We keep losing club pilots who want to race through goggles but don't want to build their own machine. I'd like a ready-to-fly racing quadcopter: charge the pack, put it in, go. Plan on 20,000 a year at about €130 each to build, without the pack. It races in the 250 class, so no more than 250 mm between motors across the diagonal. With the propellers off it should go into a 220 x 220 x 160 mm backpack compartment with nothing long left sticking out to snap. Ready to fly it may weigh 650 g at most, and it must pull at least three times its own weight.

Pilots already own four-cell 1,300 mAh packs, 14.8 V and good for 52 A, up to 72 x 35 x 30 mm, with an XT60 plug. That plug takes about 40 N to pull apart, and they'll yank it. The camera is the standard 19 mm micro type. Its view must tilt from level to at least 20 degrees up and stay where it's set. Control is on 2.4 GHz and video on 5.8 GHz, and control has to hold while it banks. It should fly upside down too. People crash these, so a motor or a speed controller must come off at the field with hand tools and no soldering. Spectators should be able to tell nose from tail at dusk, and the pilot should be able to find it in long grass. Dry weather only, -10 to 40 °C.

We have the usual shop for this trade: milling, turning, routing, laser and die cutting, sheet metal, moulding, extrusion, printing, casting, finishing and a circuit board line. The usual suppliers sell us motors, radio gear, packs, cable and fasteners.

## Design

**Three times its weight from a 52 A pack**

At the 650 g limit, three times the weight is 3 x 0.65 x 9.81 = 19 N, or 4.8 N a motor. The pack gives 52 A, so I limit each speed controller to 12.5 A: 4 x 12.5 = 50 A, also under the XT60's 60 A. I expect about 5 N a motor from a 2204 motor with a 128 mm propeller at that current, still to be tested. The arms are sized for half as much again, 7.5 N. The other load that matters is the 40 N pull on the battery plug, up or down.

**How far apart the propellers stand**

I set the motor diagonal at 210 mm. The motors are then 74.2 mm from the centre line and the blades reach 63.9 mm, so the discs leave 10.4 mm each side for nose and tail. At 190 mm they would leave 3.3 mm, and the 13 mm wide nose needs 6.5. At the class limit of 250 mm the craft would still fit the bag, at 210 mm wide over the guards. But each arm would be 20 mm longer and heavier, for no more thrust.

**One plate for all four arms**

Separate arms are cheaper to replace, but each needs a clamped root just where the speed controllers are screwed down. I cut the arms and floor as one plate, which keeps the four motors in one plane.

The cost aim decides the material. Carbon sheet is stronger and stiffer, but dear, and it conducts and screens the aerials. Phenolic laminate is cheap and insulates. The rear arm's neck is 26 mm wide, 42 mm from the motor: 7.5 x 42 / (26 x 4² / 6) = 4.5 MPa, against about 50 MPa that the laminate bears for good. The 4 mm thickness suits an M3 x 8 screw: 1 mm of guard, 4 mm of arm, 3 mm of thread in the motor. Thrust alone would allow less; the rest is for hitting gates.

Two nylon walls and a 1.5 mm top plate, 16.5 mm up, close the middle into a box round the power board, and stiffen the bottom plate where a hatch to the radio units weakens it.

**The pack goes above the blades**

Slung underneath, a 30 mm pack would need feet well over 30 mm tall and would take the landings. On top, the 22 mm feet do. Laid straight on the top plate, its leads could sag into the blades, where the discs come close to the tail. So the pack lies on a deck 59 mm above the ground; the blades sweep up to 51 mm. The flight board sits between, in a cover screwed to the top plate, so its gyroscope moves with the frame.

**Taking the pull of the plug**

The XT60 socket sits in a bracket between two 2 mm side plates. Each plate has three screws into the flight board's cover and two tabs in the top plate, and the deck's tabs lock into it as well. The pull therefore goes into the frame by two ways, the cover's four screws and the deck, and not into solder joints.

**A camera that stays where it is set**

The cradle turns on an M2 screw each side, which squeezes it against a cheek. Slacken, tilt, tighten. A fixed wedge would be simpler, but gives one angle. A 1.5 mm pin in a 1.8 mm curved slot stops the travel at 5 degrees down and 25 degrees up. A hood covers camera and cradle.

**Aerials that fold, propellers that stay on**

One whip loses signal when it points at the pilot. I use two, each leaning out 35 degrees from upright, so they stand 70 degrees apart. Each is a wire in a flexible plastic tube on a friction pivot, which folds flat along the side plate and gives way in a crash. The video aerial stands at the tail, with its head above the pack.

For flying inverted the blades have symmetric sections and the motors reverse. Forward drag tightens each hub, because one pair has left-hand threads. Reversing tries to undo them, with an estimated 0.12 N m; the nylon ring in each hub should resist 0.2 up to its fifth removal. The propellers come off for every trip in the bag, so after that they rely on being tightened by hand to 0.5 N m, with a spanner holding the motor, which should add 0.35.

**What breaks, and how it comes off**

Speed controllers soldered to the board would save sockets, but fail the field repair. Each one plugs into the power board and is held by two screws from below. The rear pair's plugs pass under the side walls. A motor has four screws and three plugged leads.

**Seen in the grass and at dusk**

A white headlamp sits in the nose and a red light bar under the tail. The nose brace and the bridge behind it are orange anodised aluminium. They also give metal threads to some of the screws that hold hood and camera mount.

**Making 20,000**

- Five flat plates are routed from sheet: one thickness each, no threads, rounded inside corners. The side plates are a mirrored pair.
- Body parts are moulded, with draft and thin walls: nylon for walls, blocks and guards, glass-filled nylon for camera parts, aerial forks and propellers, ASA for covers, clear polycarbonate for lenses.
- The two aluminium pieces are machined, since each keeps one main section.
- Aerial tube is cut from extrusion and the pack's rubber mat is die-cut.

Motors, speed controllers, radio and video units, camera, connectors, strap, label and screws are bought. The boards are made on our own line.

**Putting it together**

1. Solder the XT60 leads to the power board on the bench, plug in the radio and video units, and screw the board to the bottom plate.
2. Fit lamp housing and nose brace, then speed controllers, motors and guards.
3. Slide on the tail block, laying the leads in through its front slit. Add the tail light, walls, belly panel and bridge.
4. Screw the flight board into its cover and the cover to the top plate, and close the box.
5. Fit the camera mount, then deck, side plates, bulkhead and tail bracket as one bay, then the XT60 socket.
6. Fit camera, hood, aerial tubes, propellers, label, mat, pack and video aerial.

**Against the brief**

- Class: met, 210 mm.
- Bag: size met, about 193 x 182 x 137 mm with the control aerials folded forward, against 220 x 220 x 160. Nothing long sticking out: missed, as the video aerial doesn't fold and stands 34 mm above the hood until it is unscrewed. Its stem needs a joint above the tail bracket, so that the head folds forward over the empty deck; how often the cable bears that has to be tested.
- Mass: to be tested. The budget is 515 g; my estimate from the pieces is nearer 550 g.
- Thrust: to be tested. At 550 g, 20 / (0.55 x 9.81) = 3.7 times the weight.
- Pack size: met, but tight. The side plates stand 39 mm apart, and the aerial wires leave 35.3 mm for a 35 mm pack, or 39 - 2 x 1.1 = 36.8 mm when pressed against the plates. Its 72 mm length has 99 mm between bulkhead and tail bracket, and the top is open.
- Current: not shown yet. The motors' 50 A leaves 2 A for lamps, camera, radio and the limiters' tolerance, which I still have to add up. If they need more, the limiters must be set lower and the thrust worked out again.
- Plug pull of 40 N: to be tested. In a phenolic deck I estimate 65 MPa at the window corner, above that laminate's lasting 50, though only for a moment. So the deck is glass-epoxy, which breaks only above 300 MPa. It is up to 24 / 7 = 3.4 times as stiff and draws more of the pull, but even if it bent as far as a phenolic one, it would see 3.4 x 65 = 221 MPa.
- Tilt: range met, 5 degrees down to 25 up; holding it to be tested.
- Control while banking, inverted flight, visibility and temperature: to be tested. Nothing is sealed, as dry weather allows.
- Field repair: met for motors and speed controllers.
- Cost: not costed. Parts and labour must be priced against the €130 before release. Laminate plates, flat cutting and moulded bodies serve it.

The trade-offs I accept: a broken arm means a new bottom plate. The receiver's wires are threaded up to the tubes, so changing it is a bench job. One hazard I don't accept. The motors' supply has no fuse, because a blown one would drop the craft. But a short after a crash could start a fire, and that risk stays until someone reaches the craft. A label on the right side plate, by the XT60 socket, tells the pilot to unplug the pack at once after a crash, and to keep away if it smokes. That doesn't stop a fire, so the point stays open: either the supply gets a cut-out that trips only on a dead short, or the buyer, whom I still have to ask, agrees to fly without one.

I haven't yet put the folding aerial into the model that follows, and that holds up its release, as does the open point on fire.

design.py (build123d, millimetres) builds the pieces and their assembly, and ends with product, the parts list, where each made piece names the folder of its shop programs. Its other words: bodies: what moves as one, the first standing still; joins: how the copies of a body hold; joints: a tree, each at 0 in the pose drawn; holds_by: the pair that keeps a setting, or hand, or load; stops: copies that meet at the end of a range; cables: drawn only; order: each copy with the way it comes from, and how far; show: about six seconds of the product at work; yearly: how many are made in a year; spec: the ratings, loads, sizes and flows of such a product. Part 1 of 2:

FILE: design.py
"""Racing quadcopter, 210 mm class. The nose points to -x; its left side is -y."""
from functools import cache
from math import cos, hypot, radians, sin, tan

from build123d import *


SUB, CUT_TO = Mode.SUBTRACT, Mode.INTERSECT
ON_BASE = (Align.CENTER, Align.CENTER, Align.MIN)
SIDES, OVER = (-1, 1), Rot(180, 0, 0)


def polar(radius, angle):
    return radius * cos(radians(angle)), radius * sin(radians(angle))


def pairs(*points):
    """Each point, and its twin on the other side of the centre line."""
    return [(x, side * y) for x, y in points for side in SIDES]


def both_halves(points):
    return [*points, *[(x, -y) for x, y in reversed(points)]]


def shifted(points, dx):
    return [(x + dx, y) for x, y in points]


def shape(points, radius=0, mode=Mode.ADD):
    """A polygon with round corners, in the open sketch."""
    face = Face(Wire.make_polygon(points))
    if face.normal_at().Z < 0:
        face = Face(Wire.make_polygon(points[::-1]))
    add(face.fillet_2d(radius, face.vertices()) if radius else face, mode=mode)


def holes(plane, points, diameter, depth):
    """Flat-bottomed holes that go from a plane into the open part."""
    for x, y in points:
        add(Solid.make_cylinder(diameter / 2, depth, Plane(plane.from_local_coords((x, y)), z_dir=-plane.z_dir)), mode=SUB)


def flank(y):
    """The upright plane at y: sketched in x and z, it looks away from the centre line."""
    return Plane((0, y, 0), x_dir=(1, 0, 0), z_dir=(0, -1 if y < 0 else 1, 0))


def side_holes(y, points, diameter, depth):
    """The same holes, at x and z, in both flanks of the open part."""
    for side in SIDES:
        holes(flank(side * y), [(x, -side * z) for x, z in points], diameter, depth)


# Screws and mouldings
CLEAR, PILOT, PILOT_DEPTH, SINK, BOSS = 2.2, 1.6, 5, 4, 4.4  # for 2 mm screws
SUNK_L, SUNK_PILOT, SIDE_PILOT, LONG_PILOT = 7, 6.2, 5.6, 6.7  # countersunk screws keep 2.5 d in the plastic
EDGE = 4  # 2 d, from a screw's centre to a plate's edge
DRAFT, WALL = 0.7, 1.5

# Levels
Z_ARM, PLATE, SHEET, WALL_H, Z_DECK = 22, 4, 1.5, 16.5, 59
Z_PLATE = Z_ARM + PLATE
Z_WALL = Z_PLATE + WALL_H
Z_TOP = Z_WALL + SHEET

# Motors, guards and propellers
DIAGONAL = 210
ARMS = [Rot(0, 0, angle) * Pos(DIAGONAL / 2, 0) for angle in (225, 45, 315, 135)]  # the first two turn clockwise
MOTOR_HOLES = [polar(8, 45), polar(8, 225), polar(9.5, 135), polar(9.5, 315)]  # 16 x 19 cross of 22 mm motors, M3
MOTOR_R, MOTOR_H, STUD = 14, 16, 8  # the short M5 stud of motors for screw-on propellers
PAD_R, GUARD_IN, GUARD_OUT, GUARD_H, GUARD_ARC, GUARD_BASE, FOOT_W = 14.7, 15, 16.8, 14.5, 132, 1.5, 5.4
MOTOR_SEAT = 1  # left under the screws' heads, so that 3 mm of thread is in the motor
FOOT_WINDOWS = [[(-3.2, -3), (-4.7, -19), (-9.3, -12), (-11.7, -3)], [(5.7, -3), (7.2, -19), (13, -12), (15.8, -3)]]
COLLAR_R, COLLAR_FLATS = 4, 7  # a spanner holds the bell while the propeller is tightened
HUB_R, HUB_H, Z_BLADE, BLADE_EDGE = 5, 14.5, 6, 0.8
SPRUE_D = 3.2  # a flat on the hub's dome
HUB_INSERT_R, HUB_INSERT_L, HUB_THREAD = 3.4, 12, 9
LOCK_RING = [(2.5, 5), (2.9, 5), (2.9, 7), (2.5, 7)]
BLADE = [(3, 7, 33, 3.4), (10, 9.5, 31, 2.9), (20, 12.5, 28, 2.3), (30, 13.5, 25, 1.9), (42, 13, 21, 1.6),
         (54, 11.5, 19, 1.3), (61.5, 9.7, 18, 1.2), (63.7, 7.5, 18, 1.1)]  # radius, width from above, angle, thickness
PROP_POSES = (145, 145, 45, 45)

# Plug-in units. Each place is the middle of a unit's plug end, with x pointing away from its socket.
ESCS = [Pos(x, side * y) * Rot(0, 0, side * angle) for x, y, angle, side in
        ((-60, 11, 90, -1), (29.5, 22, 56, 1), (29.5, 22, 56, -1), (-60, 11, 90, 1))]
ESC_POSTS, ESC_LEADS, ESC_LEAD_END = pairs((0, 10)), (-4.2, 0, 4.2), (46, 7.2)
RECEIVER, OVERLAY, TRANSMITTER = Pos(-26, 0), Pos(5, 0) * Rot(0, 0, 180), Pos(36, 0)
SOCKETS = [*ESCS, RECEIVER, OVERLAY, TRANSMITTER]
PINS, PIN_ROW, PIN_Z, PIN_HOLE = (-4, -2, 0, 2, 4), -8.5, 5.6, 1
CONTACT_T, CONTACT_H, CONTACT_IN, CONTACT_GRIP = 0.5, 1.6, 4, 0.02  # blades at 2 mm, how far they enter, and the sockets' pinch
PLUG_BACK, RECEIVER_L, OVERLAY_L, MODULE_W, MODULE_Z = 2, 16, 14, 11, 1
COAX_X, COAX_Y, COAX_BEND = 10, 17, 5  # the antenna wires leave the receiver's sides, clear of the gap that the modules slide into

# Power board
STANDOFF, BOARD = 7, 1.6
Z_BOARD = Z_PLATE + STANDOFF
STANDOFFS = pairs((-29, 10.5), (10, 10.5))
POWER_OUTLINE = [(-75, 9.5), (-49, 9.5), (-46, 14.5), (11, 14.5), (16, 20.5), (22, 20.5), (40, 8)]
BATTERY_PADS, BATTERY_HOLE = pairs((33, 8.3)), 2.8  # beside the transmitter, with room for the solder under them
CAMERA_PLUG, HARNESS_PLUG, HARNESS_WAYS = (-36.5, -9.7), (-21, 0), 10
LAMP_PLUG, TAIL_PLUG, PLUG_H = (-70.5, 5.7), (16.8, 11.3), 4.2  # JST SH

# Walls, plates and belly
WALL_PLAN = [(-37.3, 20), (21, 24.7), (41.7, 11.3), (41.7, 9.2), (20.4, 22.9), (-37.3, 18.2)]
WALL_BOSSES, WALL_END_BOSS = [(-25.8, 18), (7.5, 20.7)], (37.5, 11)
SIDE_Y, SIDE_T, TAB_PLAY = 19.5, 2, 0.2
FLOOR_TABS, DECK_TABS, TAB = (0, 18), (-16.5, 17.5), 5.6
COVER_SCREWS = [(-9.5, 3.5), (12.5, 3.5), (-21, 12.8)]
COVER_L, COVER_W, COVER_H, COVER_X = 50, 34, 10.5, -1
COVER_FEET, COVER_FOOT_H = [(-13.5, 16.7), (16.5, 16.7)], 8  # screwed to the top plate: they hold gyroscope and battery bay down
FLIGHT_X, FLIGHT_L, FLIGHT_W, FLIGHT_Z, FLIGHT_HOLES = 0.5, 43, 27, 4.6, pairs((-18, 10.5), (18, 10.5))
USB_X = 18.2  # the port faces up, through cover, deck and mat, and is used with the pack out
HATCH = [(-35, 5.5), (-26, 6.5), (-21, 13), (3, 13), (7, 6.5), (19, 5.5)]  # to the receiver and overlay
LIGHTENING = [(-54, 0), (35, 0)]  # the rear window also passes the tail light's plug
FLIGHT_PLUG, BELLY_H, KEEPER_PLAY = (-17.6, 0), 4.5, 0.3

# Nose: its origin is where the brace's inner face meets the top of the bottom plate
NOSE_X, NOSE_W, NOSE_LEAN, NOSE_BAR, NOSE_KNEE, NOSE_LEG, NOSE_END, NOSE_FACE = -85.5, 13, 15, 5.7, 19.5, 5, 21.5, -8.5
NOSE_H, NOSE_FOOT = Z_DECK - Z_PLATE, 3
NOSE_SCREW_Z, NOSE_THREAD, LEG_SCREW_X, LAMP_SCREW_X = 30.3, 5.5, 14, 9.5
LAMP_EARS, LAMP_EAR_H = pairs((6, 13)), 3
LENS_L, LENS_W, LENS_T, LENS_LEDGE = 18, 8, 2, 0.5
LENS = Pos(-NOSE_BAR, 0, 0) * Rot(0, -90 - NOSE_LEAN, 0) * Pos(8.5, 0, 0)
LAMP_BOARD, LAMP_WIRES, LAMP_HOLE, LAMP_PADS = (4.5, 13), 19.5, 4.5, pairs((10.3, 1.3))  # the hole passes the plug
LAMP_BACK = [(9.1, 0), (10.5, 23.6)]

# Bridge and camera base
BRIDGE_X, BRIDGE_IN, BRIDGE_OUT, BRIDGE_BEAM, BRIDGE_FOOT_H = -42.5, 16, 19, 3, 4
BRIDGE_SLOPE = [(5, 3), (13.5, 13.5), (13.5, WALL_H - 1), (12.5, WALL_H)]
BRIDGE_PROFILE = [(-5, 0), (5, 0), *BRIDGE_SLOPE, (8, WALL_H), (8, 13.5), (5, 9.5), (-5, 9.5)]
BRIDGE_FOOT = [(-6, 25.3), (-3, 27.5), (6, 22.5)]
WALL_FRONT = shifted([(4.8, 0), *BRIDGE_SLOPE[:2], (13.7, WALL_H)], BRIDGE_X + 0.4)
BRIDGE_SCREWS, LUG_SCREWS, LUG_H = pairs((-1.5, 22.5)), pairs((10.8, 5)), 2
BASE_X, BASE_W, BASE_SCREWS = -49, 16, pairs((6, 4.5))
DUCT_X, DUCT_Y, DUCT_L, DUCT_W, DUCT_DEPTH = -4.5, 3.6, 4.8, 5.8, 13  # passes the camera's plug, and keeps its lead out of the propellers
BULKHEAD_X, BULKHEAD_T, BULKHEAD_H, BULKHEAD_SCREW, BULKHEAD_TAB = -47.5, 4, 39.2, 12.8, 7
Z_BULKHEAD = Z_DECK + SHEET

# Camera: its origin is the pivot
PIVOT_X, PIVOT_Z, TILT_POSE, TILT_RANGE = -60.5, 75.5, -5, 30
CHEEK_IN, CHEEK_OUT, CHEEK_R, YOKE_FLOOR, YOKE_SCREWS = 11.5, 14.5, 8.5, 2.5, [(-8.5, 0), (1, 0)]
CHEEK_FACE = [(CHEEK_IN - 0.1, Z_DECK - PIVOT_Z), (CHEEK_IN + 0.13, CHEEK_R)]  # drafted
GUIDE_R, GUIDE_W, GUIDE_ANGLE, GUIDE_PIN, GUIDE_SHORT = 6.4, 1.8, 15, 1.5, 1.3  # the slot is short by the pin's play
LINK_L, LINK_ANGLE, LINK_T, LINK_LIFT = 7.8, 17, 1.5, 1.8
LINK_SCREW, LINK_Y = polar(-LINK_L, LINK_ANGLE), CHEEK_OUT + LINK_LIFT
CRADLE_W, INSERT_HOLE = 22.9, 3
CAMERA_LEAD_HOLE = 8  # passes a three-way JST GH plug, 5 x 4.2
CAMERA_W, CAMERA_BACK, CAMERA_SCREW, CAMERA_SINK = 19, -5.5, 5, 4.8  # 19 mm micro camera, an M2 hole in each side

# Hood: x runs from its nose to its tail, z along the mould's pull
HOOD = Pos(-97, 0, 50) * Rot(0, -42, 0)
HOOD_BASE, HOOD_PINS, BEZEL = -12, 5.5, 0.6
HOOD_ROWS = [(-4, 10, -3.8), (4, 10.5, 5.2), (12, 11.7, 12.4), (20, 13.5, 18.5), (28, 15.3, 23), (36, 16.5, 25.3),
             (44, 17, 24.5), (52, 16.8, 21), (60, 15.7, 15.7), (68, 14, 8.8), (76, 12, 1), (84, 10, -7)]  # x, half width, crown
HOOD_RIM = [(-40, 37), (3, -1.4), (13, 3.9), (22.5, 4.9), (34, 3.8), (44, 3.9), (51, 8.4), (55, 8.2), (70, 2.6), (76, -0.8), (110, 37)]
HOOD_TOP, HOOD_NOSE = 101.5, -97  # the screws' seats: height and x
HOOD_SEATS = [HOOD.inverse() * Pos(BULKHEAD_X, 0, HOOD_TOP),
              HOOD.inverse() * Pos(HOOD_NOSE, 0, Z_PLATE + NOSE_SCREW_Z) * Rot(0, -90, 0)]
HOOD_PADS = (HOOD_TOP - Z_BULKHEAD - BULKHEAD_H, NOSE_X + NOSE_FACE - HOOD_NOSE)

# Tail
TAIL_X, TAIL_BACK, TAIL_SHELF, TAIL_EAR_H = 42, 15.5, 4.5, 2.5
TAIL_EARS, TAIL_STEP_SCREWS, TAIL_DECK_SCREWS = pairs((4.5, 15.5)), pairs((2.7, 6)), pairs((9.3, 5))
WAY_BACK, WAY_FLOOR, WAY_X, WAY_SLIT = 21, 11.8, 19.8, 4  # way for the leads, which are laid in through a slit in front
TAIL_UNDERSIDE = [(TAIL_BACK, 0), (TAIL_BACK, 11.5), (20.5, NOSE_H - TAIL_SHELF)]
SMA_D, SMA_Z, STEM_X, STEM_D, STEM_THROAT = 6.35, 4, 71, 4.7, 4.3  # SMA, 1/4-36
SMA_NUT_T, SMA_FREE, SMA_BORE = 1.8, 5.7, 5  # the jack stands free of its nut by more than the 5.5 of MIL-STD-348
SMA_TIP = TAIL_X + TAIL_BACK + SMA_NUT_T + SMA_FREE
BRACKET_X, BRACKET_Z, BRACKET_H, BRACKET_SCREW, BRACKET_TAB, BRACKET_BAND = 56, 78.5, 9, 5.3, 1.5, 5
JAW_ROOT, JAW_ROOT_T, JAW_TIP, JAW_T, JAW_SLIT, JAW_LEAN, JAW_RAMP = 9.2, 1.3, 20, 0.75, 1.1, 20, 13  # a leaf that snaps over the stem
XT60_X, XT60_SEAT, XT60_SCREWS = 3.5, 3.5, pairs((3.5, 10.25))  # XT60 panel connector, holes 20.5 apart
LIGHT_H, LIGHT_W, LIGHT_X, LIGHT_BOARD = 10, 42, 10, (38, 8.3, 1)
LIGHT_L, LIGHT_SCREWS, LIGHT_SEAT, LIGHT_PADS = 15, pairs((4.5, 9)), 2, [(1.3, 0), (-1.3, 0)]

# Receiver antennas
FORK_X, FORK_Z, FORK_OUT, FORK_LEAN, FORK_W, FORK_SCREW, FORK_PEG, FORK_T = 27, 72, 7, 35, 6, -15, -9.5, 2.5
PEG_D, WAVE_WASHER = 3, 0.5
KNUCKLE_T, TUBE_D, TUBE_WALL, TUBE_L, TUBE_SEAT, SWING = 4, 4, 0.8, 93, 7, 180
FORK_PLANE = Plane(Rot(90 + FORK_LEAN, 0, 0))  # z along the pivot, y the way the antenna swings

# Video antenna: its origin is where its stem meets the plug's axis
STEM_STRAIGHT, STEM_BEND, STEM_LEAN = 59, 105, 13
DOME = Pos(STEM_BEND, 0, STEM_STRAIGHT) * Rot(0, STEM_LEAN, 0) * Pos(-STEM_BEND, 0, 3)

# Battery
PACK_X, PACK_L, PACK_W, PACK_H, STRAP_W, STRAP_T = 6, 66, 34, 28, 20, 1.5
MAT_X, MAT_L, MAT_W, MAT_T, MAT_R, DECK_WINDOW = 5.5, 47, 24, 1.5, 3, (37, 14)
Z_PACK = Z_DECK + SHEET + MAT_T
LABEL_X, LABEL_Z, LABEL_L, LABEL_W, LABEL_T = 36.5, 84.2, 32, 5, 0.2  # on the right side plate, between its rear window and its top edge

TOP_SCREWS = [*pairs(*WALL_BOSSES, WALL_END_BOSS), *shifted(TAIL_STEP_SCREWS, TAIL_X)]
DECK_SCREWS = [*shifted(BASE_SCREWS, BASE_X), *shifted(TAIL_DECK_SCREWS, TAIL_X)]
SIDE_SCREWS = [*COVER_SCREWS, (BULKHEAD_X, Z_BULKHEAD + BULKHEAD_SCREW - Z_TOP), (BRACKET_X, BRACKET_Z + BRACKET_SCREW - Z_TOP)]
POST_PLACES = [esc * Pos(post) for esc in ESCS for post in ESC_POSTS]



def make_bottom_plate():
    front, rear = ARMS[3], ARMS[1]
    tip = lambda arm, angle: tuple((arm * Pos(polar(PAD_R, angle))).position)[:2]
    nose = LAMP_EARS[0][0] + NOSE_X - EDGE  # ahead of the lamp's ears; the nose brace sits between them
    # The rear arm's edge runs straight from its root, so that it keeps 2 d from the speed controller's post
    edge = [(-82.5, 7), (nose, 10), (nose, 18.3), (-77, 23), (-74, 34), (-76, 56), tip(front, 72), tip(front, -72), (-55.5, 76), (-48.5, 55),
            (-45, 29), (-34, 21.5), (14, 25), (46, 67), (52, 74), tip(rear, 72), tip(rear, -72), (73.5, 56), (65, 54), (55.5, 36), (57.3, 12)]
    with BuildPart() as plate:
        with BuildSketch() as plan:
            shape(both_halves(edge))
            fillet([v for v in plan.vertices() if hypot(v.X, v.Y) < DIAGONAL / 2], 5)
            with Locations(*ARMS):
                Circle(PAD_R)
            shape(both_halves(HATCH), 2.5, SUB)
            with Locations(*LIGHTENING):
                RectangleRounded(21, 13, 3, mode=SUB)
        extrude(amount=PLATE)
        with Locations(*ARMS):
            Hole(4)
            with Locations(*MOTOR_HOLES):
                Hole(1.7)
        with Locations(*POST_PLACES, *STANDOFFS, (NOSE_X + LEG_SCREW_X, 0), *pairs(*WALL_BOSSES), *shifted(LAMP_EARS, NOSE_X),
                       *shifted(BRIDGE_SCREWS, BRIDGE_X), *shifted([*TAIL_EARS, *LIGHT_SCREWS], TAIL_X)):
            Hole(CLEAR / 2)
    return plate.part


def make_top_plate():
    x, y = WALL_BOSSES[0]
    corner = [(-28.5, 10), (x - EDGE, 13), (x - EDGE, y + EDGE - 0.2)]  # it reaches over the bridge's chamfer, to keep 2 d round its screw
    with BuildPart() as plate:
        with BuildSketch():
            shape(both_halves([*corner, (-6, 23.2), (-4.5, 26), (4, 26), (5.5, 24), (21.5, 25.2), (43, 11.5), (48.3, 11.5)]), 1.2)
            with Locations(*pairs(*[(x, SIDE_Y + SIDE_T / 2) for x in FLOOR_TABS])):
                SlotCenterToCenter(TAB - 0.5, SIDE_T + TAB_PLAY, mode=SUB)
            with Locations((-3, 0)):
                RectangleRounded(44, 22, 3, mode=SUB)  # for the flight board's leads and for air
            with Locations((30, 0)):
                RectangleRounded(12, 14, 3, mode=SUB)
        extrude(amount=SHEET)
        with Locations(Pos(0, 0, SHEET)), Locations(*TOP_SCREWS):
            CounterSinkHole(CLEAR / 2, SINK / 2, counter_sink_angle=90)
        with Locations(*pairs(*COVER_FEET)):
            Hole(CLEAR / 2)
    return plate.part


def make_deck():
    tabs = [(x + dx * TAB / 2, y) for x in DECK_TABS for dx, y in
            ((-1, PACK_W / 2), (-1, SIDE_Y + SIDE_T), (1, SIDE_Y + SIDE_T), (1, PACK_W / 2))]
    with BuildPart() as deck:
        with BuildSketch():
            shape(both_halves([(-51, 9), (-36, 9), (-26, PACK_W / 2), *tabs, (28, PACK_W / 2), (40, 9), (57.5, 9)]), 1)
            with Locations((-32, 0)):
                RectangleRounded(10, 11, 2, mode=SUB)
            with Locations((MAT_X, 0)):
                RectangleRounded(*DECK_WINDOW, MAT_R, mode=SUB)
        extrude(amount=SHEET)
        with Locations(Pos(0, 0, SHEET)), Locations(*DECK_SCREWS):
            CounterSinkHole(CLEAR / 2, SINK / 2, counter_sink_angle=90)
    return deck.part


def make_left_side_plate():
    """Lying flat, outer face up; y = 0 is the edge that stands on the top plate."""
    slot = SHEET + TAB_PLAY
    with BuildPart() as plate:
        with BuildSketch():
            shape([(-52.5, 32.5), (-52.5, 19), (-28.5, 15.5), (-13.5, 0), (28, 0), (34, 16), (38, 23), (59.5, 32.5), (59.5, 43.3),
                   (18, 43.3), (-3, 36.5)], 1.2)
            with Locations(*[(x, 0) for x in FLOOR_TABS]):
                Rectangle(TAB, 2 * SHEET - TAB_PLAY)
                with GridLocations(TAB + 1.6, 0, 2, 1):
                    Circle(1, mode=SUB)  # reliefs at the tabs' roots
            shape([(-37, 28), (-37, 24), (-33.5, 20.5), (-11, 22.5), (-11.5, 17.5), (-7, 6.5), (8.5, 6.5), (13, 10.5), (10.5, 17),
                   (10.5, 22.5), (15, 24.5), (15, 28), (10, 31.5)], 1, SUB)
            shape([(21, 29.5), (29, 29.5), (44, 33.5), (44, 37), (21, 37)], 1, SUB)
            with Locations(*[(x, Z_DECK + SHEET / 2 - Z_TOP) for x in DECK_TABS]):
                Rectangle(TAB - 1, slot, mode=SUB)
                with GridLocations(TAB + TAB_PLAY - 1.6, 0, 2, 1):
                    SlotCenterToCenter(slot, 1.6, rotation=90, mode=SUB)  # reliefs for the tabs' corners
            with Locations((BULKHEAD_X, Z_BULKHEAD + BULKHEAD_TAB - Z_TOP)):
                SlotCenterToCenter(3, slot, rotation=90, mode=SUB)
            with Locations((BRACKET_X, BRACKET_Z + BRACKET_TAB - Z_TOP)):
                SlotCenterToCenter(2.5, slot, mode=SUB)
        extrude(amount=SIDE_T)
        with Locations(Pos(0, 0, SIDE_T)):
            with Locations(*SIDE_SCREWS):
                CounterSinkHole(CLEAR / 2, SINK / 2, counter_sink_angle=90)
            for z, diameter in ((FORK_SCREW, CLEAR), (FORK_PEG, PEG_D + TAB_PLAY)):
                with Locations((FORK_X, FORK_Z + z - Z_TOP)):
                    Hole(diameter / 2)
    return plate.part


def make_right_side_plate():
    return mirror(make_left_side_plate(), Plane.XZ)


# Aluminium braces, cut from wrought stock so that they anodise bright

def leaning(z, ahead=0.0):
    """The point of the nose's leaning inner face at height z, or a point ahead of it."""
    return -z * tan(radians(NOSE_LEAN)) - ahead, z


def make_nose_brace():
    under = NOSE_H - NOSE_LEG
    with BuildPart() as brace:
        with BuildSketch(Plane.XZ) as side:
            shape([(NOSE_END, NOSE_H), (NOSE_FACE + 0.7, NOSE_H), (NOSE_FACE, NOSE_H - 0.7), (NOSE_FACE, 24.5), leaning(21.5, NOSE_BAR),
                   leaning(-PLATE - NOSE_FOOT, NOSE_BAR), (17, -PLATE - NOSE_FOOT), (17, -PLATE), leaning(-PLATE),
                   leaning(NOSE_KNEE), (0.5, under), (NOSE_END, under)])
            fillet([v for v in side.vertices() if v.X < 2 and v.Y in (-PLATE, NOSE_KNEE, 24.5, under)], 2.2)
        extrude(amount=NOSE_W / 2, both=True)
        with BuildSketch(Plane(LENS)):
            SlotOverall(LENS_L, LENS_W)
        extrude(amount=-LENS_T, mode=SUB)
        with BuildSketch(Plane(LENS)):
            SlotOverall(LENS_L - 2 * LENS_LEDGE, LENS_W - 2 * LENS_LEDGE)
        extrude(amount=-NOSE_BAR, mode=SUB)
        top = Plane.XY.offset(NOSE_H)
        holes(top, [(LAMP_SCREW_X, 0)], CLEAR, NOSE_LEG)
        holes(top, shifted(YOKE_SCREWS[:1], PIVOT_X - NOSE_X), 2, NOSE_LEG)  # M2
        holes(Plane.XY.offset(-PLATE), [(LEG_SCREW_X, 0)], CLEAR, NOSE_FOOT)
        holes(Plane.ZY.offset(-NOSE_FACE), [(NOSE_SCREW_Z, 0)], 2, NOSE_THREAD + 1)  # M2
        holes(Plane.ZY.offset(-NOSE_FACE), [(NOSE_SCREW_Z, 0)], PILOT, NOSE_THREAD + 2)
    return brace.part

def make_bridge():
    with BuildPart() as bridge:
        with BuildSketch(Plane.XZ):
            shape(BRIDGE_PROFILE)
        extrude(amount=BRIDGE_FOOT[1][1], both=True)
        with BuildSketch():
            shape(both_halves([*BRIDGE_FOOT, (14, BRIDGE_FOOT[-1][1])]))
        extrude(amount=WALL_H, mode=CUT_TO)
        Box(40, 2 * BRIDGE_IN, WALL_H - BRIDGE_BEAM, align=ON_BASE, mode=SUB)
        with Locations(*[(0, side * (BRIDGE_OUT + 5), BRIDGE_FOOT_H) for side in SIDES]):
            Box(40, 10, WALL_H, align=ON_BASE, mode=SUB)
        with Locations(*BRIDGE_SCREWS, *LUG_SCREWS):
            Hole(1, 2 * WALL_H)  # M2
    return bridge.part

# Mouldings of the body

def make_left_wall():
    """z = 0 is its top edge, which is the parting."""
    top, depth = Plane(OVER), SUNK_PILOT
    with BuildPart() as wall:
        with BuildSketch(top) as plan:
            shape(WALL_PLAN)
            fillet(plan.vertices().filter_by_position(Axis.X, 15, 25), 3)
        extrude(amount=WALL_H, taper=DRAFT)
        with BuildSketch(top), Locations(*WALL_BOSSES, WALL_END_BOSS):
            Circle(BOSS / 2 + 0.1)
        extrude(amount=WALL_H, taper=DRAFT)
        with BuildSketch(Plane.XZ), Locations((0, -WALL_H)):
            shape([(-45, 0), *WALL_FRONT, (-45, WALL_H)])
            shape([(17.2, -4), (48, -4), (48, 9), (17.6, 9)], 3)  # over the rear speed controller's plug
        extrude(amount=30, mode=SUB)
        holes(top.offset(depth), [*WALL_BOSSES, WALL_END_BOSS], PILOT, depth)
        holes(top.offset(WALL_H), WALL_BOSSES, PILOT, PILOT_DEPTH + 0.5)
    return wall.part


def make_right_wall():
    return mirror(make_left_wall(), Plane.XZ)


def make_belly_panel():
    """A boat-shaped lid, modelled keel up. Its rib carries receiver and overlay module, and the rib's tongue keeps both plugged in"""
    front = RECEIVER.position.X + RECEIVER_L - PLUG_BACK + KEEPER_PLAY
    rear = OVERLAY.position.X - OVERLAY_L + PLUG_BACK - KEEPER_PLAY
    floor, seat = BELLY_H - WALL, KEEPER_PLAY - PLATE - MODULE_Z
    with BuildPart() as rib:
        with BuildSketch(Plane.XZ):
            shape([(-27, floor), (-23, seat), (front, seat), (front + 0.05, seat - 3.5), (rear - 0.05, seat - 3.5), (rear, seat), (2, seat), (6, floor)])
        extrude(amount=1, both=True)
        with BuildSketch(Plane.YZ):
            shape([(-0.7, floor), (-0.55, seat - 4), (0.55, seat - 4), (0.7, floor)])
        extrude(amount=30, both=True, mode=CUT_TO)
    with BuildPart() as panel:
        with BuildSketch() as plan:
            shape(both_halves([(-40, 6), (-32, 15.5), (14, 17), (24, 7)]), 5)
        extrude(amount=BELLY_H, taper=20)
        with BuildSketch():
            for x, y in WALL_BOSSES:
                with Locations((x, 0)):
                    SlotCenterToCenter(2 * y, 6.5, rotation=90)
        extrude(amount=WALL)
        extrude(offset(plan.sketch, -WALL, mode=Mode.PRIVATE), floor, taper=20, mode=SUB)
        add(rib)
        with Locations(*pairs(*WALL_BOSSES)):
            Hole(CLEAR / 2)
        with Locations(RECEIVER * Pos(8, 3)):
            Hole(0.8)  # pinhole to the receiver's reset button
    return panel.part


def make_controller_cover():
    with BuildPart() as cover:
        with BuildSketch(), Locations((COVER_X, 0)):
            RectangleRounded(COVER_L, COVER_W, 4)
        extrude(amount=COVER_H, taper=1)
        fillet(cover.edges().group_by(Axis.Z)[-1], 2)
        for x, z in COVER_SCREWS:  # lugs for the side plates; the tall pair carries the deck
            with BuildSketch(Plane.XZ), Locations((x, 0)):
                shape([(-2.3, 0), (2.3, 0), (2.1, z + 2.2), (-2.1, z + 2.2)])
            extrude(amount=SIDE_Y, both=True)
        with BuildSketch(), Locations(*pairs(*COVER_FEET)):
            RectangleRounded(5, 5, 0.5)
        extrude(amount=COVER_FOOT_H, taper=1)
        with BuildSketch(Plane.XY.offset(COVER_H)):
            Rectangle(COVER_L + 10, 28.5)
        extrude(amount=10, taper=-1, mode=SUB)
        with BuildSketch(), Locations((COVER_X, 0)):
            RectangleRounded(COVER_L - 2 * WALL, COVER_W - 2 * WALL - 2, 2.5)
        extrude(amount=COVER_H - WALL, taper=1, mode=SUB)
        with BuildSketch(Plane.XY.offset(FLIGHT_Z)), Locations(*shifted(FLIGHT_HOLES, FLIGHT_X)):
            Circle(2)
        extrude(amount=COVER_H - WALL - FLIGHT_Z, taper=-1)
        with BuildSketch(Plane.XY.offset(COVER_H)):
            with Locations((COVER_X - 1.5, 0)), GridLocations(5.5, 0, 5, 1):
                SlotOverall(22, 3, rotation=90)  # vents
            with Locations((FLIGHT_X + USB_X, 0)):
                RectangleRounded(5.6, 10, 1)  # micro-USB
        extrude(amount=-WALL, mode=SUB)
        with BuildSketch(), Locations(*pairs(*COVER_FEET)):
            Circle(PILOT / 2 + 0.05)
        extrude(amount=LONG_PILOT, taper=DRAFT, mode=SUB)
        holes(Plane.XY.offset(FLIGHT_Z + PILOT_DEPTH), shifted(FLIGHT_HOLES, FLIGHT_X), PILOT, PILOT_DEPTH)
        side_holes(SIDE_Y, COVER_SCREWS, PILOT, SIDE_PILOT)
    return cover.part


def make_lamp_housing():
    top = NOSE_H - NOSE_LEG
    with BuildPart() as housing:
        with BuildSketch(Plane.XZ) as side:
            shape([leaning(0, -0.2), *LAMP_BACK, (NOSE_END - 0.3, LAMP_BACK[1][1]), (NOSE_END - 0.4, top), (0.8, top), leaning(NOSE_KNEE, -0.2)])
            fillet([v for v in side.vertices() if v.X < 12 and v.Y > 0], 2.4)
        extrude(amount=NOSE_W, both=True)
        with BuildSketch():
            Rectangle(60, NOSE_W + 0.4)
        extrude(amount=top, taper=DRAFT, mode=CUT_TO)
        with BuildSketch(), Locations((LAMP_EARS[0][0], 0)):
            RectangleRounded(6, 34, 2)
        extrude(amount=LAMP_EAR_H)
        with BuildSketch(Plane.YZ.offset(-6)), Locations((0, 13.5)):
            RectangleRounded(NOSE_W - 3, 24, 1)
        extrude(amount=13.8, taper=DRAFT, mode=SUB)
        with BuildSketch(Plane.YZ.offset(LAMP_BOARD[0])), Locations((0, LAMP_BOARD[1])):
            Circle(2)
        extrude(amount=3.5, taper=-1)
        holes(Plane.YZ.offset(11), [(0, LAMP_BOARD[1])], PILOT, 7)
        holes(Plane.YZ.offset(11), [(0, LAMP_WIRES)], LAMP_HOLE, 7)
        holes(Plane.XY.offset(top), [(LAMP_SCREW_X, 0)], PILOT, PILOT_DEPTH + 0.5)
        holes(Plane.XY.offset(LAMP_EAR_H), LAMP_EARS, CLEAR, LAMP_EAR_H)
    return housing.part


def make_lamp_lens():
    with BuildPart() as lens:
        with BuildSketch():
            SlotOverall(LENS_L - 0.2, LENS_W - 0.2)
            split(bisect_by=Plane.YZ.offset(LENS_LEDGE - LENS_L / 2))  # a flat leaves room for the gate's stub
        extrude(amount=-LENS_T)
    return lens.part


def camera_duct():
    """The way for the camera's lead: down through the camera base, to the right of its web."""
    with BuildPart() as duct:
        with BuildSketch(Plane.XY.offset(Z_DECK - Z_WALL)), Locations((DUCT_X, DUCT_Y)):
            RectangleRounded(DUCT_L, DUCT_W, 0.5)
        extrude(amount=-DUCT_DEPTH, taper=0.5)
    return duct.part


def make_camera_base():
    high = Z_DECK - Z_WALL
    with BuildPart() as base:
        with BuildSketch(Plane.XZ):
            shape([(-14.8, high), (-14.8, 7.5), (-3, 4.5), (12, 0), (20.3, 0), (20.3, LUG_H), (14.5, LUG_H), (14.5, high)])
        extrude(amount=BASE_W / 2, taper=0.5)
        with BuildSketch(Plane.XZ.offset(BASE_W / 2)):
            shape([(-13.3, 15), (-13.3, 8.7), (-2.5, 6), (-7, 15)], 0.6)
        extrude(amount=2 - BASE_W / 2, taper=1, mode=SUB)
        with BuildSketch(Plane.XZ.offset(BASE_W / 2)):
            shape([(-5.3, 15), (-0.5, 5.4), (2.3, 4.6), (4, 6.1), (4, 15)], 0.3)
            shape([(8, 15), (8, 9.6), (13, 14), (13, 15)], 0.3)
            shape([(3.9, 4), (13, 1.3), (13, 12)], 0.5)
        extrude(amount=1 - BASE_W / 2, taper=1, mode=SUB)
        mirror(about=Plane.XZ)
        add(camera_duct(), mode=SUB)
        with BuildSketch(Plane.XZ.offset(-BASE_W / 2)):
            shape([(-7.9, 15), (-4, 7.3), (-1, 7.3), (-1, 15)], 0.3)  # the right rib gives way to the duct
        extrude(amount=BASE_W / 2 - 1, taper=1, mode=SUB)
        holes(Plane.XY.offset(high), BASE_SCREWS, PILOT, SUNK_PILOT)
        holes(Plane.XY.offset(high), shifted(YOKE_SCREWS[1:], PIVOT_X - BASE_X), PILOT, PILOT_DEPTH + 1)
        holes(Plane.XY.offset(LUG_H), shifted(LUG_SCREWS, BRIDGE_X - BASE_X), CLEAR, LUG_H)
    return base.part


def make_bulkhead():
    half = [(SIDE_Y, 0), (SIDE_Y, 32.5), (8, 32.5), (7, BULKHEAD_H - 1.2), (3, BULKHEAD_H - 1.2), (2.6, BULKHEAD_H)]
    with BuildPart() as gussets:
        with BuildSketch(Plane.YZ), Locations((0, 16)), GridLocations(5, 0, 3, 1):
            Rectangle(1.5, 28)
        extrude(amount=1)
        extrude(gussets.faces().filter_by(Axis.X).group_by(Axis.X)[0], 10, taper=DRAFT)
        with BuildSketch(Plane.XZ):
            shape([(1, 2), (-10, 15), (-10, 19.5), (1, 30)])
        extrude(amount=10, both=True, mode=CUT_TO)
    with BuildPart() as bulkhead:
        with BuildSketch(Plane.YZ) as face:
            shape([*half, *[(-y, z) for y, z in reversed(half)]])
            fillet([v for v in face.vertices() if abs(v.X) == SIDE_Y and v.Y > 0], 3)
        extrude(amount=BULKHEAD_T / 2, both=True)
        with BuildSketch(Plane.YZ.offset(-BULKHEAD_T / 2)), Locations((0, 16)):
            RectangleRounded(26, 29, 2)
        extrude(amount=BULKHEAD_T - WALL, mode=SUB)
        with BuildSketch(Plane.YZ), Locations((0, 16)), GridLocations(18.6, 0, 2, 1):
            SlotOverall(25, 4.4, rotation=90)  # lightening
        extrude(amount=BULKHEAD_T, mode=SUB)
        add(gussets)
        with Locations(*[(0, side * SIDE_Y, BULKHEAD_TAB) for side in SIDES]):
            Box(SHEET, 2 * SIDE_T - 0.4, 3)
        with Locations(*[(0, side * HOOD_PINS, BULKHEAD_H - 1.2) for side in SIDES]):
            Cylinder(0.7, 3, align=ON_BASE)
        side_holes(SIDE_Y, [(0, BULKHEAD_SCREW), (0, 22)], PILOT, SIDE_PILOT)
        holes(Plane.XY.offset(BULKHEAD_H), [(0, 0)], PILOT, PILOT_DEPTH)
    return bulkhead.part


def make_camera_yoke():
    low = Z_DECK - PIVOT_Z
    with BuildPart() as yoke:
        with BuildSketch(Plane.XZ):
            Circle(CHEEK_R)
            with PolarLocations(CHEEK_R + 0.3, 8, -15, 96):
                Circle(0.6, mode=SUB)  # the tilt scale's notches
            shape([(-13, low), (-1, low), (-1, 0), (-5.5, 6), (-9.5, 1.6), (-13, -1)])
        extrude(amount=CHEEK_OUT)
        with BuildSketch(Plane.YZ):
            shape([(0, low), *[(-y, z) for y, z in CHEEK_FACE], (0, CHEEK_R)])
        extrude(amount=20, both=True, mode=SUB)
        with BuildSketch(Plane.XZ.offset(CHEEK_OUT)), Locations(LINK_SCREW):
            Circle(BOSS / 2)
        extrude(amount=LINK_LIFT)
        with Locations((-13, -CHEEK_OUT, low)):
            Box(12, CHEEK_OUT, YOKE_FLOOR, align=Align.MIN)
        with Locations((-13, -BASE_W / 2, low)):
            Box(17.5, BASE_W / 2, YOKE_FLOOR, align=Align.MIN)
        for start, arc, depth in ((-95, 200, 0.8), (GUIDE_ANGLE - GUIDE_SHORT, 2 * GUIDE_SHORT - TILT_RANGE, 4)):  # a groove, open where the pin runs
            with BuildSketch(Plane.XZ.offset(CHEEK_OUT)):
                SlotArc(CenterArc((0, 0), GUIDE_R, start, arc, mode=Mode.PRIVATE), GUIDE_W if depth > 1 else GUIDE_W + 0.2)
            extrude(amount=-depth, mode=SUB)
        mirror(about=Plane.XZ)
        side_holes(CHEEK_OUT, [(0, 0)], CLEAR, 4)
        side_holes(LINK_Y, [LINK_SCREW], PILOT, 6)
        holes(Plane.XY.offset(low + YOKE_FLOOR), YOKE_SCREWS, CLEAR, YOKE_FLOOR)
    return yoke.part


def make_pivot_link():
    """Its hub passes the pivot screw's pull to the cheek."""
    with BuildPart() as link:
        with BuildSketch():
            shape(both_halves([(-LINK_L, 3), (-0.5, 4.6)]))
            Circle(2.8)
            with Locations((-LINK_L, 0)):
                Circle(3)
        extrude(amount=LINK_T)
        with BuildSketch():
            Circle(2.5)
        extrude(amount=-LINK_LIFT)
        with BuildSketch(Plane.XY.offset(LINK_T)):
            shape(both_halves([(-5.2, 2.2), (-3, 2.7)]), 0.5)
        extrude(amount=-0.4, mode=SUB)
        with Locations((0, 0), (-LINK_L, 0)):
            Hole(CLEAR / 2)
    return link.part


def make_camera_cradle():
    back, ear, wide = CAMERA_BACK + WALL, CAMERA_BACK - CAMERA_SCREW, CRADLE_W / 2
    with BuildPart() as cradle:
        with BuildSketch(Plane.XZ):
            Circle(CHEEK_R - 0.2)
            shape([(back, -9.2), (1.5, -8), (1.5, 8), (back, 9.2)])
        extrude(amount=wide, both=True)
        with BuildSketch(Plane.YZ.offset(back)):
            Rectangle(14.2, 30)
        extrude(amount=15, taper=-DRAFT, mode=SUB)
        split(bisect_by=Plane.YZ.offset(back))
        with BuildSketch(Plane.YZ.offset(back)):
            RectangleRounded(2 * wide, 22, 1.5)
        extrude(amount=-3)
        with BuildSketch(Plane.XZ):
            shape(both_halves([(ear - 3.5, 3.3), (CAMERA_BACK, 5)]), 1)  # an ear for each of the camera's screws
        extrude(amount=wide, both=True)
        with BuildSketch(Plane.YZ.offset(CAMERA_BACK)):
            RectangleRounded(CAMERA_W + 0.1, CAMERA_W + 0.3, 1)
        extrude(amount=-10, taper=-0.5, mode=SUB)
        with Locations(*inward([(ear, 0)], wide)):
            CounterSinkHole(CLEAR / 2, CAMERA_SINK / 2, 3, 90)
        holes(Plane.YZ.offset(back), [(0, 0)], CAMERA_LEAD_HOLE, WALL)
        side_holes(wide, [(0, 0)], INSERT_HOLE, 5)  # M2 heat-set inserts
        side_holes(wide, [polar(GUIDE_R, GUIDE_ANGLE + TILT_POSE)], GUIDE_PIN, 5)
    return cradle.part


@cache
def hood_body(wall):
    """The hood's outer body, or what lies a wall's thickness inside it."""
    sections = []
    for i, (x, half, crown) in enumerate(HOOD_ROWS):
        before, after = HOOD_ROWS[max(i - 1, 0)], HOOD_ROWS[min(i + 1, len(HOOD_ROWS) - 1)]
        y = half - wall
        z = HOOD_BASE + (crown - wall * hypot(1, (after[2] - before[2]) / (after[0] - before[0])) - HOOD_BASE) * 16 / 15
        arch = Edge.make_bezier((x, -y, HOOD_BASE), (x, -y, z), (x, -y, z), (x, y, z), (x, y, z), (x, y, HOOD_BASE))
        sections.append(Wire([arch, Edge.make_line(arch @ 1, arch @ 0)]))
    return Solid.make_loft(sections)


def hood_space():
    """All that lies above the hood's rim."""
    with BuildPart() as space:
        with BuildSketch(Plane.XZ) as side:
            shape([*HOOD_RIM, (HOOD_RIM[-1][0], 80), (HOOD_RIM[0][0], 80)])
            fillet([v for v in side.vertices() if v.Y < 10], 2.5)
        extrude(amount=60, both=True)
    return space.part


def oval(x, long, wide, grow):
    """A drafted elliptical plug through the hood, which grows by so much toward its top."""
    with BuildPart() as plug:
        for z, more in ((0, 0), (30, grow)):
            with BuildSketch(Plane.XY.offset(z)), Locations((x, 0)):
                Ellipse(long + more, wide + more)
        loft()
    return plug.part


def make_hood(drilled=True):
    with BuildPart() as hood:
        add(hood_body(0))
        add(oval(26.3, 20.8, 11.2, -0.8) & hood_body(-BEZEL))  # a raised rim round the lens opening
        add(hood_space(), mode=CUT_TO)
        add(hood_body(WALL), mode=SUB)
        add(oval(25.5, 18.7, 9, 0.6), mode=SUB)  # the lens opening
        for seat, pad in zip(HOOD_SEATS, HOOD_PADS):
            with Locations(seat * Pos(0, 0, -pad)):
                Cone(2.2, 2.2 + (pad - 0.6) * 1.1, pad - 0.6, align=ON_BASE)
            with Locations(seat):
                Cone(2.2, 3.4, 1, align=ON_BASE, mode=SUB)
            if drilled:
                holes(Plane(seat), [(0, 0)], CLEAR, 4)
        if drilled:
            holes(Plane(HOOD_SEATS[0]).offset(1), pairs((0, HOOD_PINS)), 1.6, 4)
    return hood.part


def make_tail_block():
    under = NOSE_H - TAIL_SHELF
    with BuildPart() as block:
        with BuildSketch(Plane.XZ):
            shape([(0.1, 0), *TAIL_UNDERSIDE, (32, under), (31.9, NOSE_H), (6.8, NOSE_H), (6.5, WALL_H), (0.4, WALL_H)])
        extrude(amount=12, both=True)
        with BuildSketch():
            shape(both_halves([(-2, 9.3), (23, 8.5), (33, 6)]), 1.5)  # 3 mm clear of the rear propellers
        extrude(amount=NOSE_H, taper=DRAFT, mode=CUT_TO)
        with BuildSketch():
            shape(both_halves([(0, 11.3), (6.5, 11.3), (TAIL_BACK - 0.5, 9)]))
        extrude(amount=11, taper=1)
        with BuildSketch(), Locations((TAIL_EARS[0][0], 0)):
            SlotCenterToCenter(2 * TAIL_EARS[1][1], 6.4, rotation=90)
        extrude(amount=TAIL_EAR_H)
        with BuildSketch():
            shape(both_halves([(-2, 7.6), (TAIL_BACK - 2, 7.6)]), 1)  # room for the transmitter
            with Locations(*LIGHT_SCREWS):
                Circle(BOSS / 2, mode=SUB)
        extrude(amount=WALL_H - TAIL_SHELF, taper=DRAFT, mode=SUB)
        with BuildSketch(Plane.XY.offset(WALL_H - TAIL_SHELF)), Locations(*TAIL_STEP_SCREWS):
            Circle(BOSS / 2)
        extrude(amount=TAIL_SHELF - SUNK_PILOT - 1, taper=1)
        with BuildSketch(Plane.YZ.offset(WAY_BACK)), Locations((0, (under + WAY_FLOOR) / 2)):
            Rectangle(14, under - WAY_FLOOR)
        extrude(amount=-12.5, taper=DRAFT, mode=SUB)
        with BuildSketch(Plane.XY.offset(NOSE_H)):
            with Locations((WAY_X, 0)):
                SlotCenterToCenter(7.2, 5, rotation=90)
            with Locations((STEM_X - TAIL_X + 5, 0)):
                SlotCenterToCenter(10, STEM_D + 0.5)
        extrude(amount=-TAIL_SHELF - 0.3, taper=1, mode=SUB)
        holes(Plane.YZ.offset(TAIL_BACK), [(0, SMA_Z)], SMA_D + 0.15, 3)
        with BuildSketch(Plane.YZ):
            shape([(y, z) for z, y in both_halves([(WALL_H - TAIL_SHELF, WAY_SLIT / 2), (NOSE_H, WAY_SLIT / 2 + 0.25)])])
        extrude(amount=WAY_X, mode=SUB)
        holes(Plane.XY.offset(NOSE_H), TAIL_DECK_SCREWS, PILOT, PILOT_DEPTH)
        holes(Plane.XY.offset(WALL_H), TAIL_STEP_SCREWS, PILOT, SUNK_PILOT)
        holes(Plane.XY.offset(LONG_PILOT), LIGHT_SCREWS, PILOT, LONG_PILOT)
        holes(Plane.XY.offset(TAIL_EAR_H), TAIL_EARS, CLEAR, TAIL_EAR_H)
    return block.part


def xt60(play=0.0):
    """The outline of an XT60 plug: 16 x 8.2, with the corners at its minus pole cut against reversal."""
    x, y = 4.1 + play, 8 + play
    shape([(-x, y), (x, y), (x, 2.6 - y), (x - 2.6, -y), (2.6 - x, -y), (-x, 2.6 - y)], 0.4)

def make_tail_bracket():
    bar = [(-2.5, SIDE_Y + 0.2), (6, SIDE_Y + 0.2), (10, 12.5)]
    pocket = [(-1, 14.5), (2, 14.5), (2, 18), (5, 18), (9, 11.2)]
    stem, seat, lean = STEM_X - BRACKET_X, STEM_D / 2 + 0.1, radians(JAW_LEAN)
    jaw = lambda x, out=0: (x, (x - stem) * tan(lean) - (seat + out) / cos(lean))  # on the leaf's inner face, or so far outside it
    lip = jaw(stem + (seat - STEM_THROAT + seat / cos(lean)) / tan(lean))
    tip = lip[1] - (JAW_TIP - lip[0]) * tan(radians(JAW_RAMP))
    gap = [jaw(26, -JAW_SLIT), jaw(JAW_ROOT, -JAW_SLIT)]
    with BuildPart() as bracket:
        with BuildSketch() as plan:
            shape([*bar, (24, 9), (24, 0), *[(x, -y) for x, y in reversed(bar)]])
            fillet([v for v in plan.vertices() if v.X == 24 and v.Y > 0], 7)
            fillet([v for v in plan.vertices() if v.X < 11], 1.6)
        extrude(amount=BRACKET_H, taper=1)
        fillet(bracket.edges().group_by(Axis.Z)[-1], 0.8)
        Box(60, 2 * SIDE_Y, 30, mode=CUT_TO)
        with BuildSketch():
            shape([*pocket, (19, 8.2), (22, 4.2), (11, 4.2), (11, -1.4), (8, -2.5), (8, -12.9), *[(x, -y) for x, y in reversed(pocket[:-1])]], 0.5)
        extrude(amount=BRACKET_H - WALL, taper=1, mode=SUB)
        with BuildSketch():
            shape([*gap, (JAW_ROOT, -15), (26, -15)], 0.4)  # the left jaw is only a band
        extrude(amount=BRACKET_BAND, taper=1, mode=SUB)
        with BuildSketch(Plane.XY.offset(BRACKET_BAND)):  # a leaf springs over the stem; the slanting band outside it backs it in a crash
            shape([*gap, jaw(JAW_ROOT), lip, (JAW_TIP, tip), (JAW_TIP, tip - 0.9), jaw(lip[0], JAW_T), jaw(JAW_ROOT, JAW_ROOT_T),
                   (JAW_ROOT, -11), jaw(lip[0], JAW_T + JAW_SLIT), (26, -8)], 0.4)
        extrude(amount=BRACKET_H - BRACKET_BAND, taper=-DRAFT, mode=SUB)
        with BuildSketch(Plane.XY.offset(XT60_SEAT)):
            with Locations(*XT60_SCREWS):
                Circle(2)
            with Locations(*pairs((0, 15))):
                RectangleRounded(3.6, 4, 0.8)  # round the side screws' ends
        extrude(amount=BRACKET_H - WALL - XT60_SEAT, taper=-1)
        with BuildSketch():  # the antenna's stem comes in straight from behind, along the right jaw
            shape([(stem - seat, seat), (stem + 3, seat), (26, seat + 0.6), jaw(26, -0.3), jaw(stem - seat, -0.3)], 0.4)
        extrude(amount=BRACKET_H, taper=-DRAFT, mode=SUB)
        with BuildSketch(Plane.XY.offset(BRACKET_H)), Locations((XT60_X, 0)):
            xt60(0.15)
        extrude(amount=-2, mode=SUB)
        with Locations(*[(0, side * SIDE_Y, BRACKET_TAB) for side in SIDES]):
            Box(2.5, 2 * SIDE_T - 0.4, SHEET)
        side_holes(SIDE_Y, [(0, BRACKET_SCREW)], PILOT, SIDE_PILOT)
        holes(Plane.XY.offset(XT60_SEAT + 4.6), XT60_SCREWS, PILOT, 4.6)
    return bracket.part


def make_tail_lens():
    """A clear tray under the tail, with the light board standing in two grooves; z = 0 is its rim"""
    wide, high, thick = LIGHT_BOARD
    with BuildPart() as lens:
        with BuildSketch(), Locations((LIGHT_L / 2, 0)):
            RectangleRounded(LIGHT_L, LIGHT_W, 2.5)
        extrude(amount=-LIGHT_H, taper=1)
        with BuildSketch():
            with Locations((LIGHT_L / 2, 0)):
                RectangleRounded(LIGHT_L - 2 * WALL, wide - 1.6, 1)
            with Locations(*shifted(LIGHT_SCREWS, -1.5)):
                SlotCenterToCenter(3, 6.6, mode=SUB)  # wells for its own two screws
            with Locations((LIGHT_X + thick / 2, 0)):
                Rectangle(thick + 0.3, wide + 0.4)
        extrude(amount=-high - 0.1, taper=0.5, mode=SUB)
        with BuildSketch(Plane.XY.offset(-LIGHT_SEAT)), Locations(*LIGHT_SCREWS):
            Circle(2.1)
        extrude(amount=-LIGHT_H, taper=-DRAFT, mode=SUB)
        holes(Plane.XY, LIGHT_SCREWS, CLEAR + 0.2, LIGHT_SEAT)
    return lens.part


# Guards, propellers and receiver antennas

def make_guard():
    """z = 0 lies against the arm's underside, and x points along the arm."""
    low = -GUARD_BASE
    with BuildPart() as feet:
        with BuildSketch(Plane.XZ):
            with BuildLine():
                Polyline((-13.4, low), (-1.3, low), (-3, -Z_ARM), (-5.5, -Z_ARM))
                ThreePointArc((-5.5, -Z_ARM), (-11, -12.5), (-13.4, low))
            make_face()
            with BuildLine():
                Polyline((18, 0), (17.7, 9), (16, 11), (15.5, low), (3.7, low), (5.5, -Z_ARM), (8.5, -Z_ARM))
                ThreePointArc((8.5, -Z_ARM), (15, -12.5), (18, 0))
            make_face()
            for window in FOOT_WINDOWS:
                shape(window, 1.2, SUB)
        extrude(amount=FOOT_W, both=True)
        with BuildSketch(Plane.YZ):
            shape([(y, z) for z, y in both_halves([(-Z_ARM, FOOT_W / 2 - 0.2), (0, FOOT_W / 2), (12, FOOT_W / 2 - 0.2)])])
        extrude(amount=20, both=True, mode=CUT_TO)
        for start, end in (((-2.85, -Z_ARM), (-1.15, low)), ((5.35, -Z_ARM), (3.55, low)), ((9, -Z_ARM), (13, -17))):
            run = Vector(end[0] - start[0], 0, end[1] - start[1])
            for side in SIDES:  # flutes between the ribs of the feet
                foot = Vector(start[0], side, start[1]) - run.normalized()
                add(Solid.make_cylinder(0.6, run.length + 2, Plane(foot, z_dir=run)), mode=SUB)
    with BuildPart() as guard:
        with BuildSketch():
            Circle(GUARD_OUT)
            Circle(GUARD_IN, mode=SUB)
            shape([(0, 0), *both_halves([polar(40, GUARD_ARC / 2), (40, 20)])], mode=CUT_TO)
        extrude(amount=GUARD_H, taper=DRAFT)
        fillet(guard.edges().group_by(Axis.Z)[-1].sort_by(SortBy.LENGTH)[:2], 2.5)
        with BuildSketch(Plane.XZ.rotated((0, 0, -GUARD_ARC / 2))):
            shape([(0, low), (GUARD_IN + 0.8, low), (GUARD_OUT, 0), (0, 0)])
        revolve(revolution_arc=GUARD_ARC)
        with Locations((0, 0, low)):
            Cylinder(13.5, GUARD_BASE, align=ON_BASE)
        add(feet)
        holes(Plane.XY, MOTOR_HOLES, 3.4, GUARD_BASE)
        holes(Plane.XY.offset(-MOTOR_SEAT), MOTOR_HOLES, 5.9, GUARD_BASE)
    return guard.part


def make_hub_insert(bored=True):
    """A bought blind insert with a nylon locking ring, moulded into the hub. Its face seats on the motor; its knurl is left plain"""
    r = HUB_INSERT_R
    bore = [(0, HUB_THREAD), (2.5, HUB_THREAD), *LOCK_RING[::-1], (2.5, 0)] if bored else [(0, 0)]
    return turned([*bore, (r, 0), (r, 2), (r - 0.3, 2.5), (r - 0.3, 4), (r, 4.5), (r, HUB_INSERT_L - 2), (r - 1.2, HUB_INSERT_L), (0, HUB_INSERT_L)])


def make_ccw_propeller():
    """Symmetric sections, so that it pushes either way."""
    with BuildPart() as blade:
        for radius, width, angle, thick in BLADE:
            middle = (9.5 - width) / 3
            at = lambda y, lift: (middle + y, Z_BLADE + (middle + y) * tan(radians(angle)) + lift / 2)
            with BuildSketch(Plane.YZ.offset(radius)):
                with BuildLine():
                    for face in SIDES:
                        ThreePointArc(at(-width / 2, face * BLADE_EDGE), at(0, face * thick), at(width / 2, face * BLADE_EDGE))
                        Line(at(face * width / 2, -BLADE_EDGE), at(face * width / 2, BLADE_EDGE))
                make_face()
        loft()
    with BuildPart() as propeller:
        with BuildSketch(Plane.XZ):
            with BuildLine():
                Polyline((SPRUE_D / 2, HUB_H), (0, HUB_H), (0, 0), (HUB_R - 0.2, 0), (HUB_R, Z_BLADE), (HUB_R - 0.1, HUB_H - HUB_R + 0.4))
                RadiusArc((HUB_R - 0.1, HUB_H - HUB_R + 0.4), (SPRUE_D / 2, HUB_H), -HUB_R)
            make_face()
        revolve()
        with PolarLocations(0, 2):
            add(blade)
        add(make_hub_insert(bored=False), mode=SUB)
    return propeller.part


def make_cw_propeller():
    return mirror(make_ccw_propeller(), Plane.XZ)


def make_antenna_fork(drilled=True):
    """Its origin is the pivot; the side plate lies at y = FORK_OUT."""
    with BuildPart() as fork:
        with BuildSketch(FORK_PLANE):
            Circle(FORK_W / 2)
            Rectangle(FORK_W, 6, align=(Align.CENTER, Align.MAX))
        extrude(amount=KNUCKLE_T, both=True)
        with Locations(FORK_PLANE.location):
            Box(FORK_W, FORK_W + 0.06, KNUCKLE_T + 0.04, mode=SUB)
        with Locations((0, FORK_OUT - FORK_T / 2, -19)):
            Box(FORK_W, FORK_T, 16.3, align=ON_BASE)
        with BuildSketch(Plane.XZ.offset(-FORK_OUT)), Locations((0, FORK_PEG)):
            Circle(PEG_D / 2)  # keeps the fork from turning
        extrude(amount=0.2 - SIDE_T)
        if drilled:
            holes(FORK_PLANE.offset(KNUCKLE_T), [(0, 0)], CLEAR, 2 * KNUCKLE_T)
        holes(flank(FORK_OUT), [(0, -FORK_SCREW)], CLEAR, FORK_T)
    return fork.part


def make_antenna_knuckle():
    """It stands out in flight and folds either way, until one of its flat sides stops on the fork."""
    r = FORK_W / 2
    with BuildPart() as knuckle:
        with BuildSketch():
            shape(both_halves([(-8, 2.4), (-4, r), (0, r)]))
            Circle(r)
        extrude(amount=KNUCKLE_T / 2, both=True)
        with BuildSketch():
            shape([(-14, 0), (-14, 3), (-12.5, 3), (-12, 2.9), (-10, 2.9), (-9.5, 3.2), (-7.5, 3.2), (-4.5, 1.9), (-4.5, 0)])
        revolve(axis=Axis.X)
        holes(Plane.YZ.offset(-TUBE_SEAT), [(0, 0)], TUBE_D + 0.1, 8)
        with Locations((0, 0)):
            Hole(CLEAR / 2)
        with Locations((-TUBE_SEAT + 0.5, 0)):
            Hole(1.1)  # the antenna wire comes out here
    return knuckle.part


def make_antenna_tube():
    with BuildPart() as tube:
        with BuildSketch():
            Circle(TUBE_D / 2)
            Circle(TUBE_D / 2 - TUBE_WALL, mode=SUB)
        extrude(amount=TUBE_L)
    return tube.part


def make_mat():
    with BuildPart() as mat:
        with BuildSketch():
            RectangleRounded(MAT_L, MAT_W, MAT_R)
            RectangleRounded(*DECK_WINDOW, MAT_R, mode=SUB)
        extrude(amount=MAT_T)
    return mat.part


# Circuit boards, bare

def make_power_board():
    with BuildPart() as board:
        with BuildSketch():
            shape(both_halves(POWER_OUTLINE), 1)
            with Locations(*STANDOFFS):
                Circle(CLEAR / 2, mode=SUB)
            with Locations(*[socket * Pos(PIN_ROW, y) for socket in SOCKETS for y in PINS]):
                Circle(PIN_HOLE / 2, mode=SUB)
            with Locations(*BATTERY_PADS):
                Circle(BATTERY_HOLE / 2, mode=SUB)
        extrude(amount=BOARD)
    return board.part


def make_flight_board():
    with BuildPart() as board:
        with BuildSketch():
            RectangleRounded(FLIGHT_L, FLIGHT_W, 2)
            with Locations(*FLIGHT_HOLES):
                Circle(CLEAR / 2, mode=SUB)
        extrude(amount=BOARD)
    return board.part


def make_lamp_board():
    with BuildPart() as board:
        with BuildSketch():
            with Locations((0.5, 0)):
                RectangleRounded(23, 9.2, 1)
            Circle(CLEAR / 2, mode=SUB)
        extrude(amount=BOARD)
    return board.part


def make_tail_board():
    with BuildPart() as board:
        Box(*LIGHT_BOARD, align=ON_BASE)
    return board.part


# Bought units

def turned(points, axis=Axis.Z):
    """A solid of revolution from (radius, height) points."""
    return Solid.revolve(Face(Wire.make_polygon([(r, 0, z) for r, z in points])), 360, axis)


def make_motor_base():
    with BuildPart() as base:
        Cylinder(12.8, 3, align=ON_BASE)
        Cylinder(4.4, 10, align=ON_BASE)
        holes(Plane.XY.offset(3), MOTOR_HOLES, 3, 3)
        Hole(1.6)
    return base.part
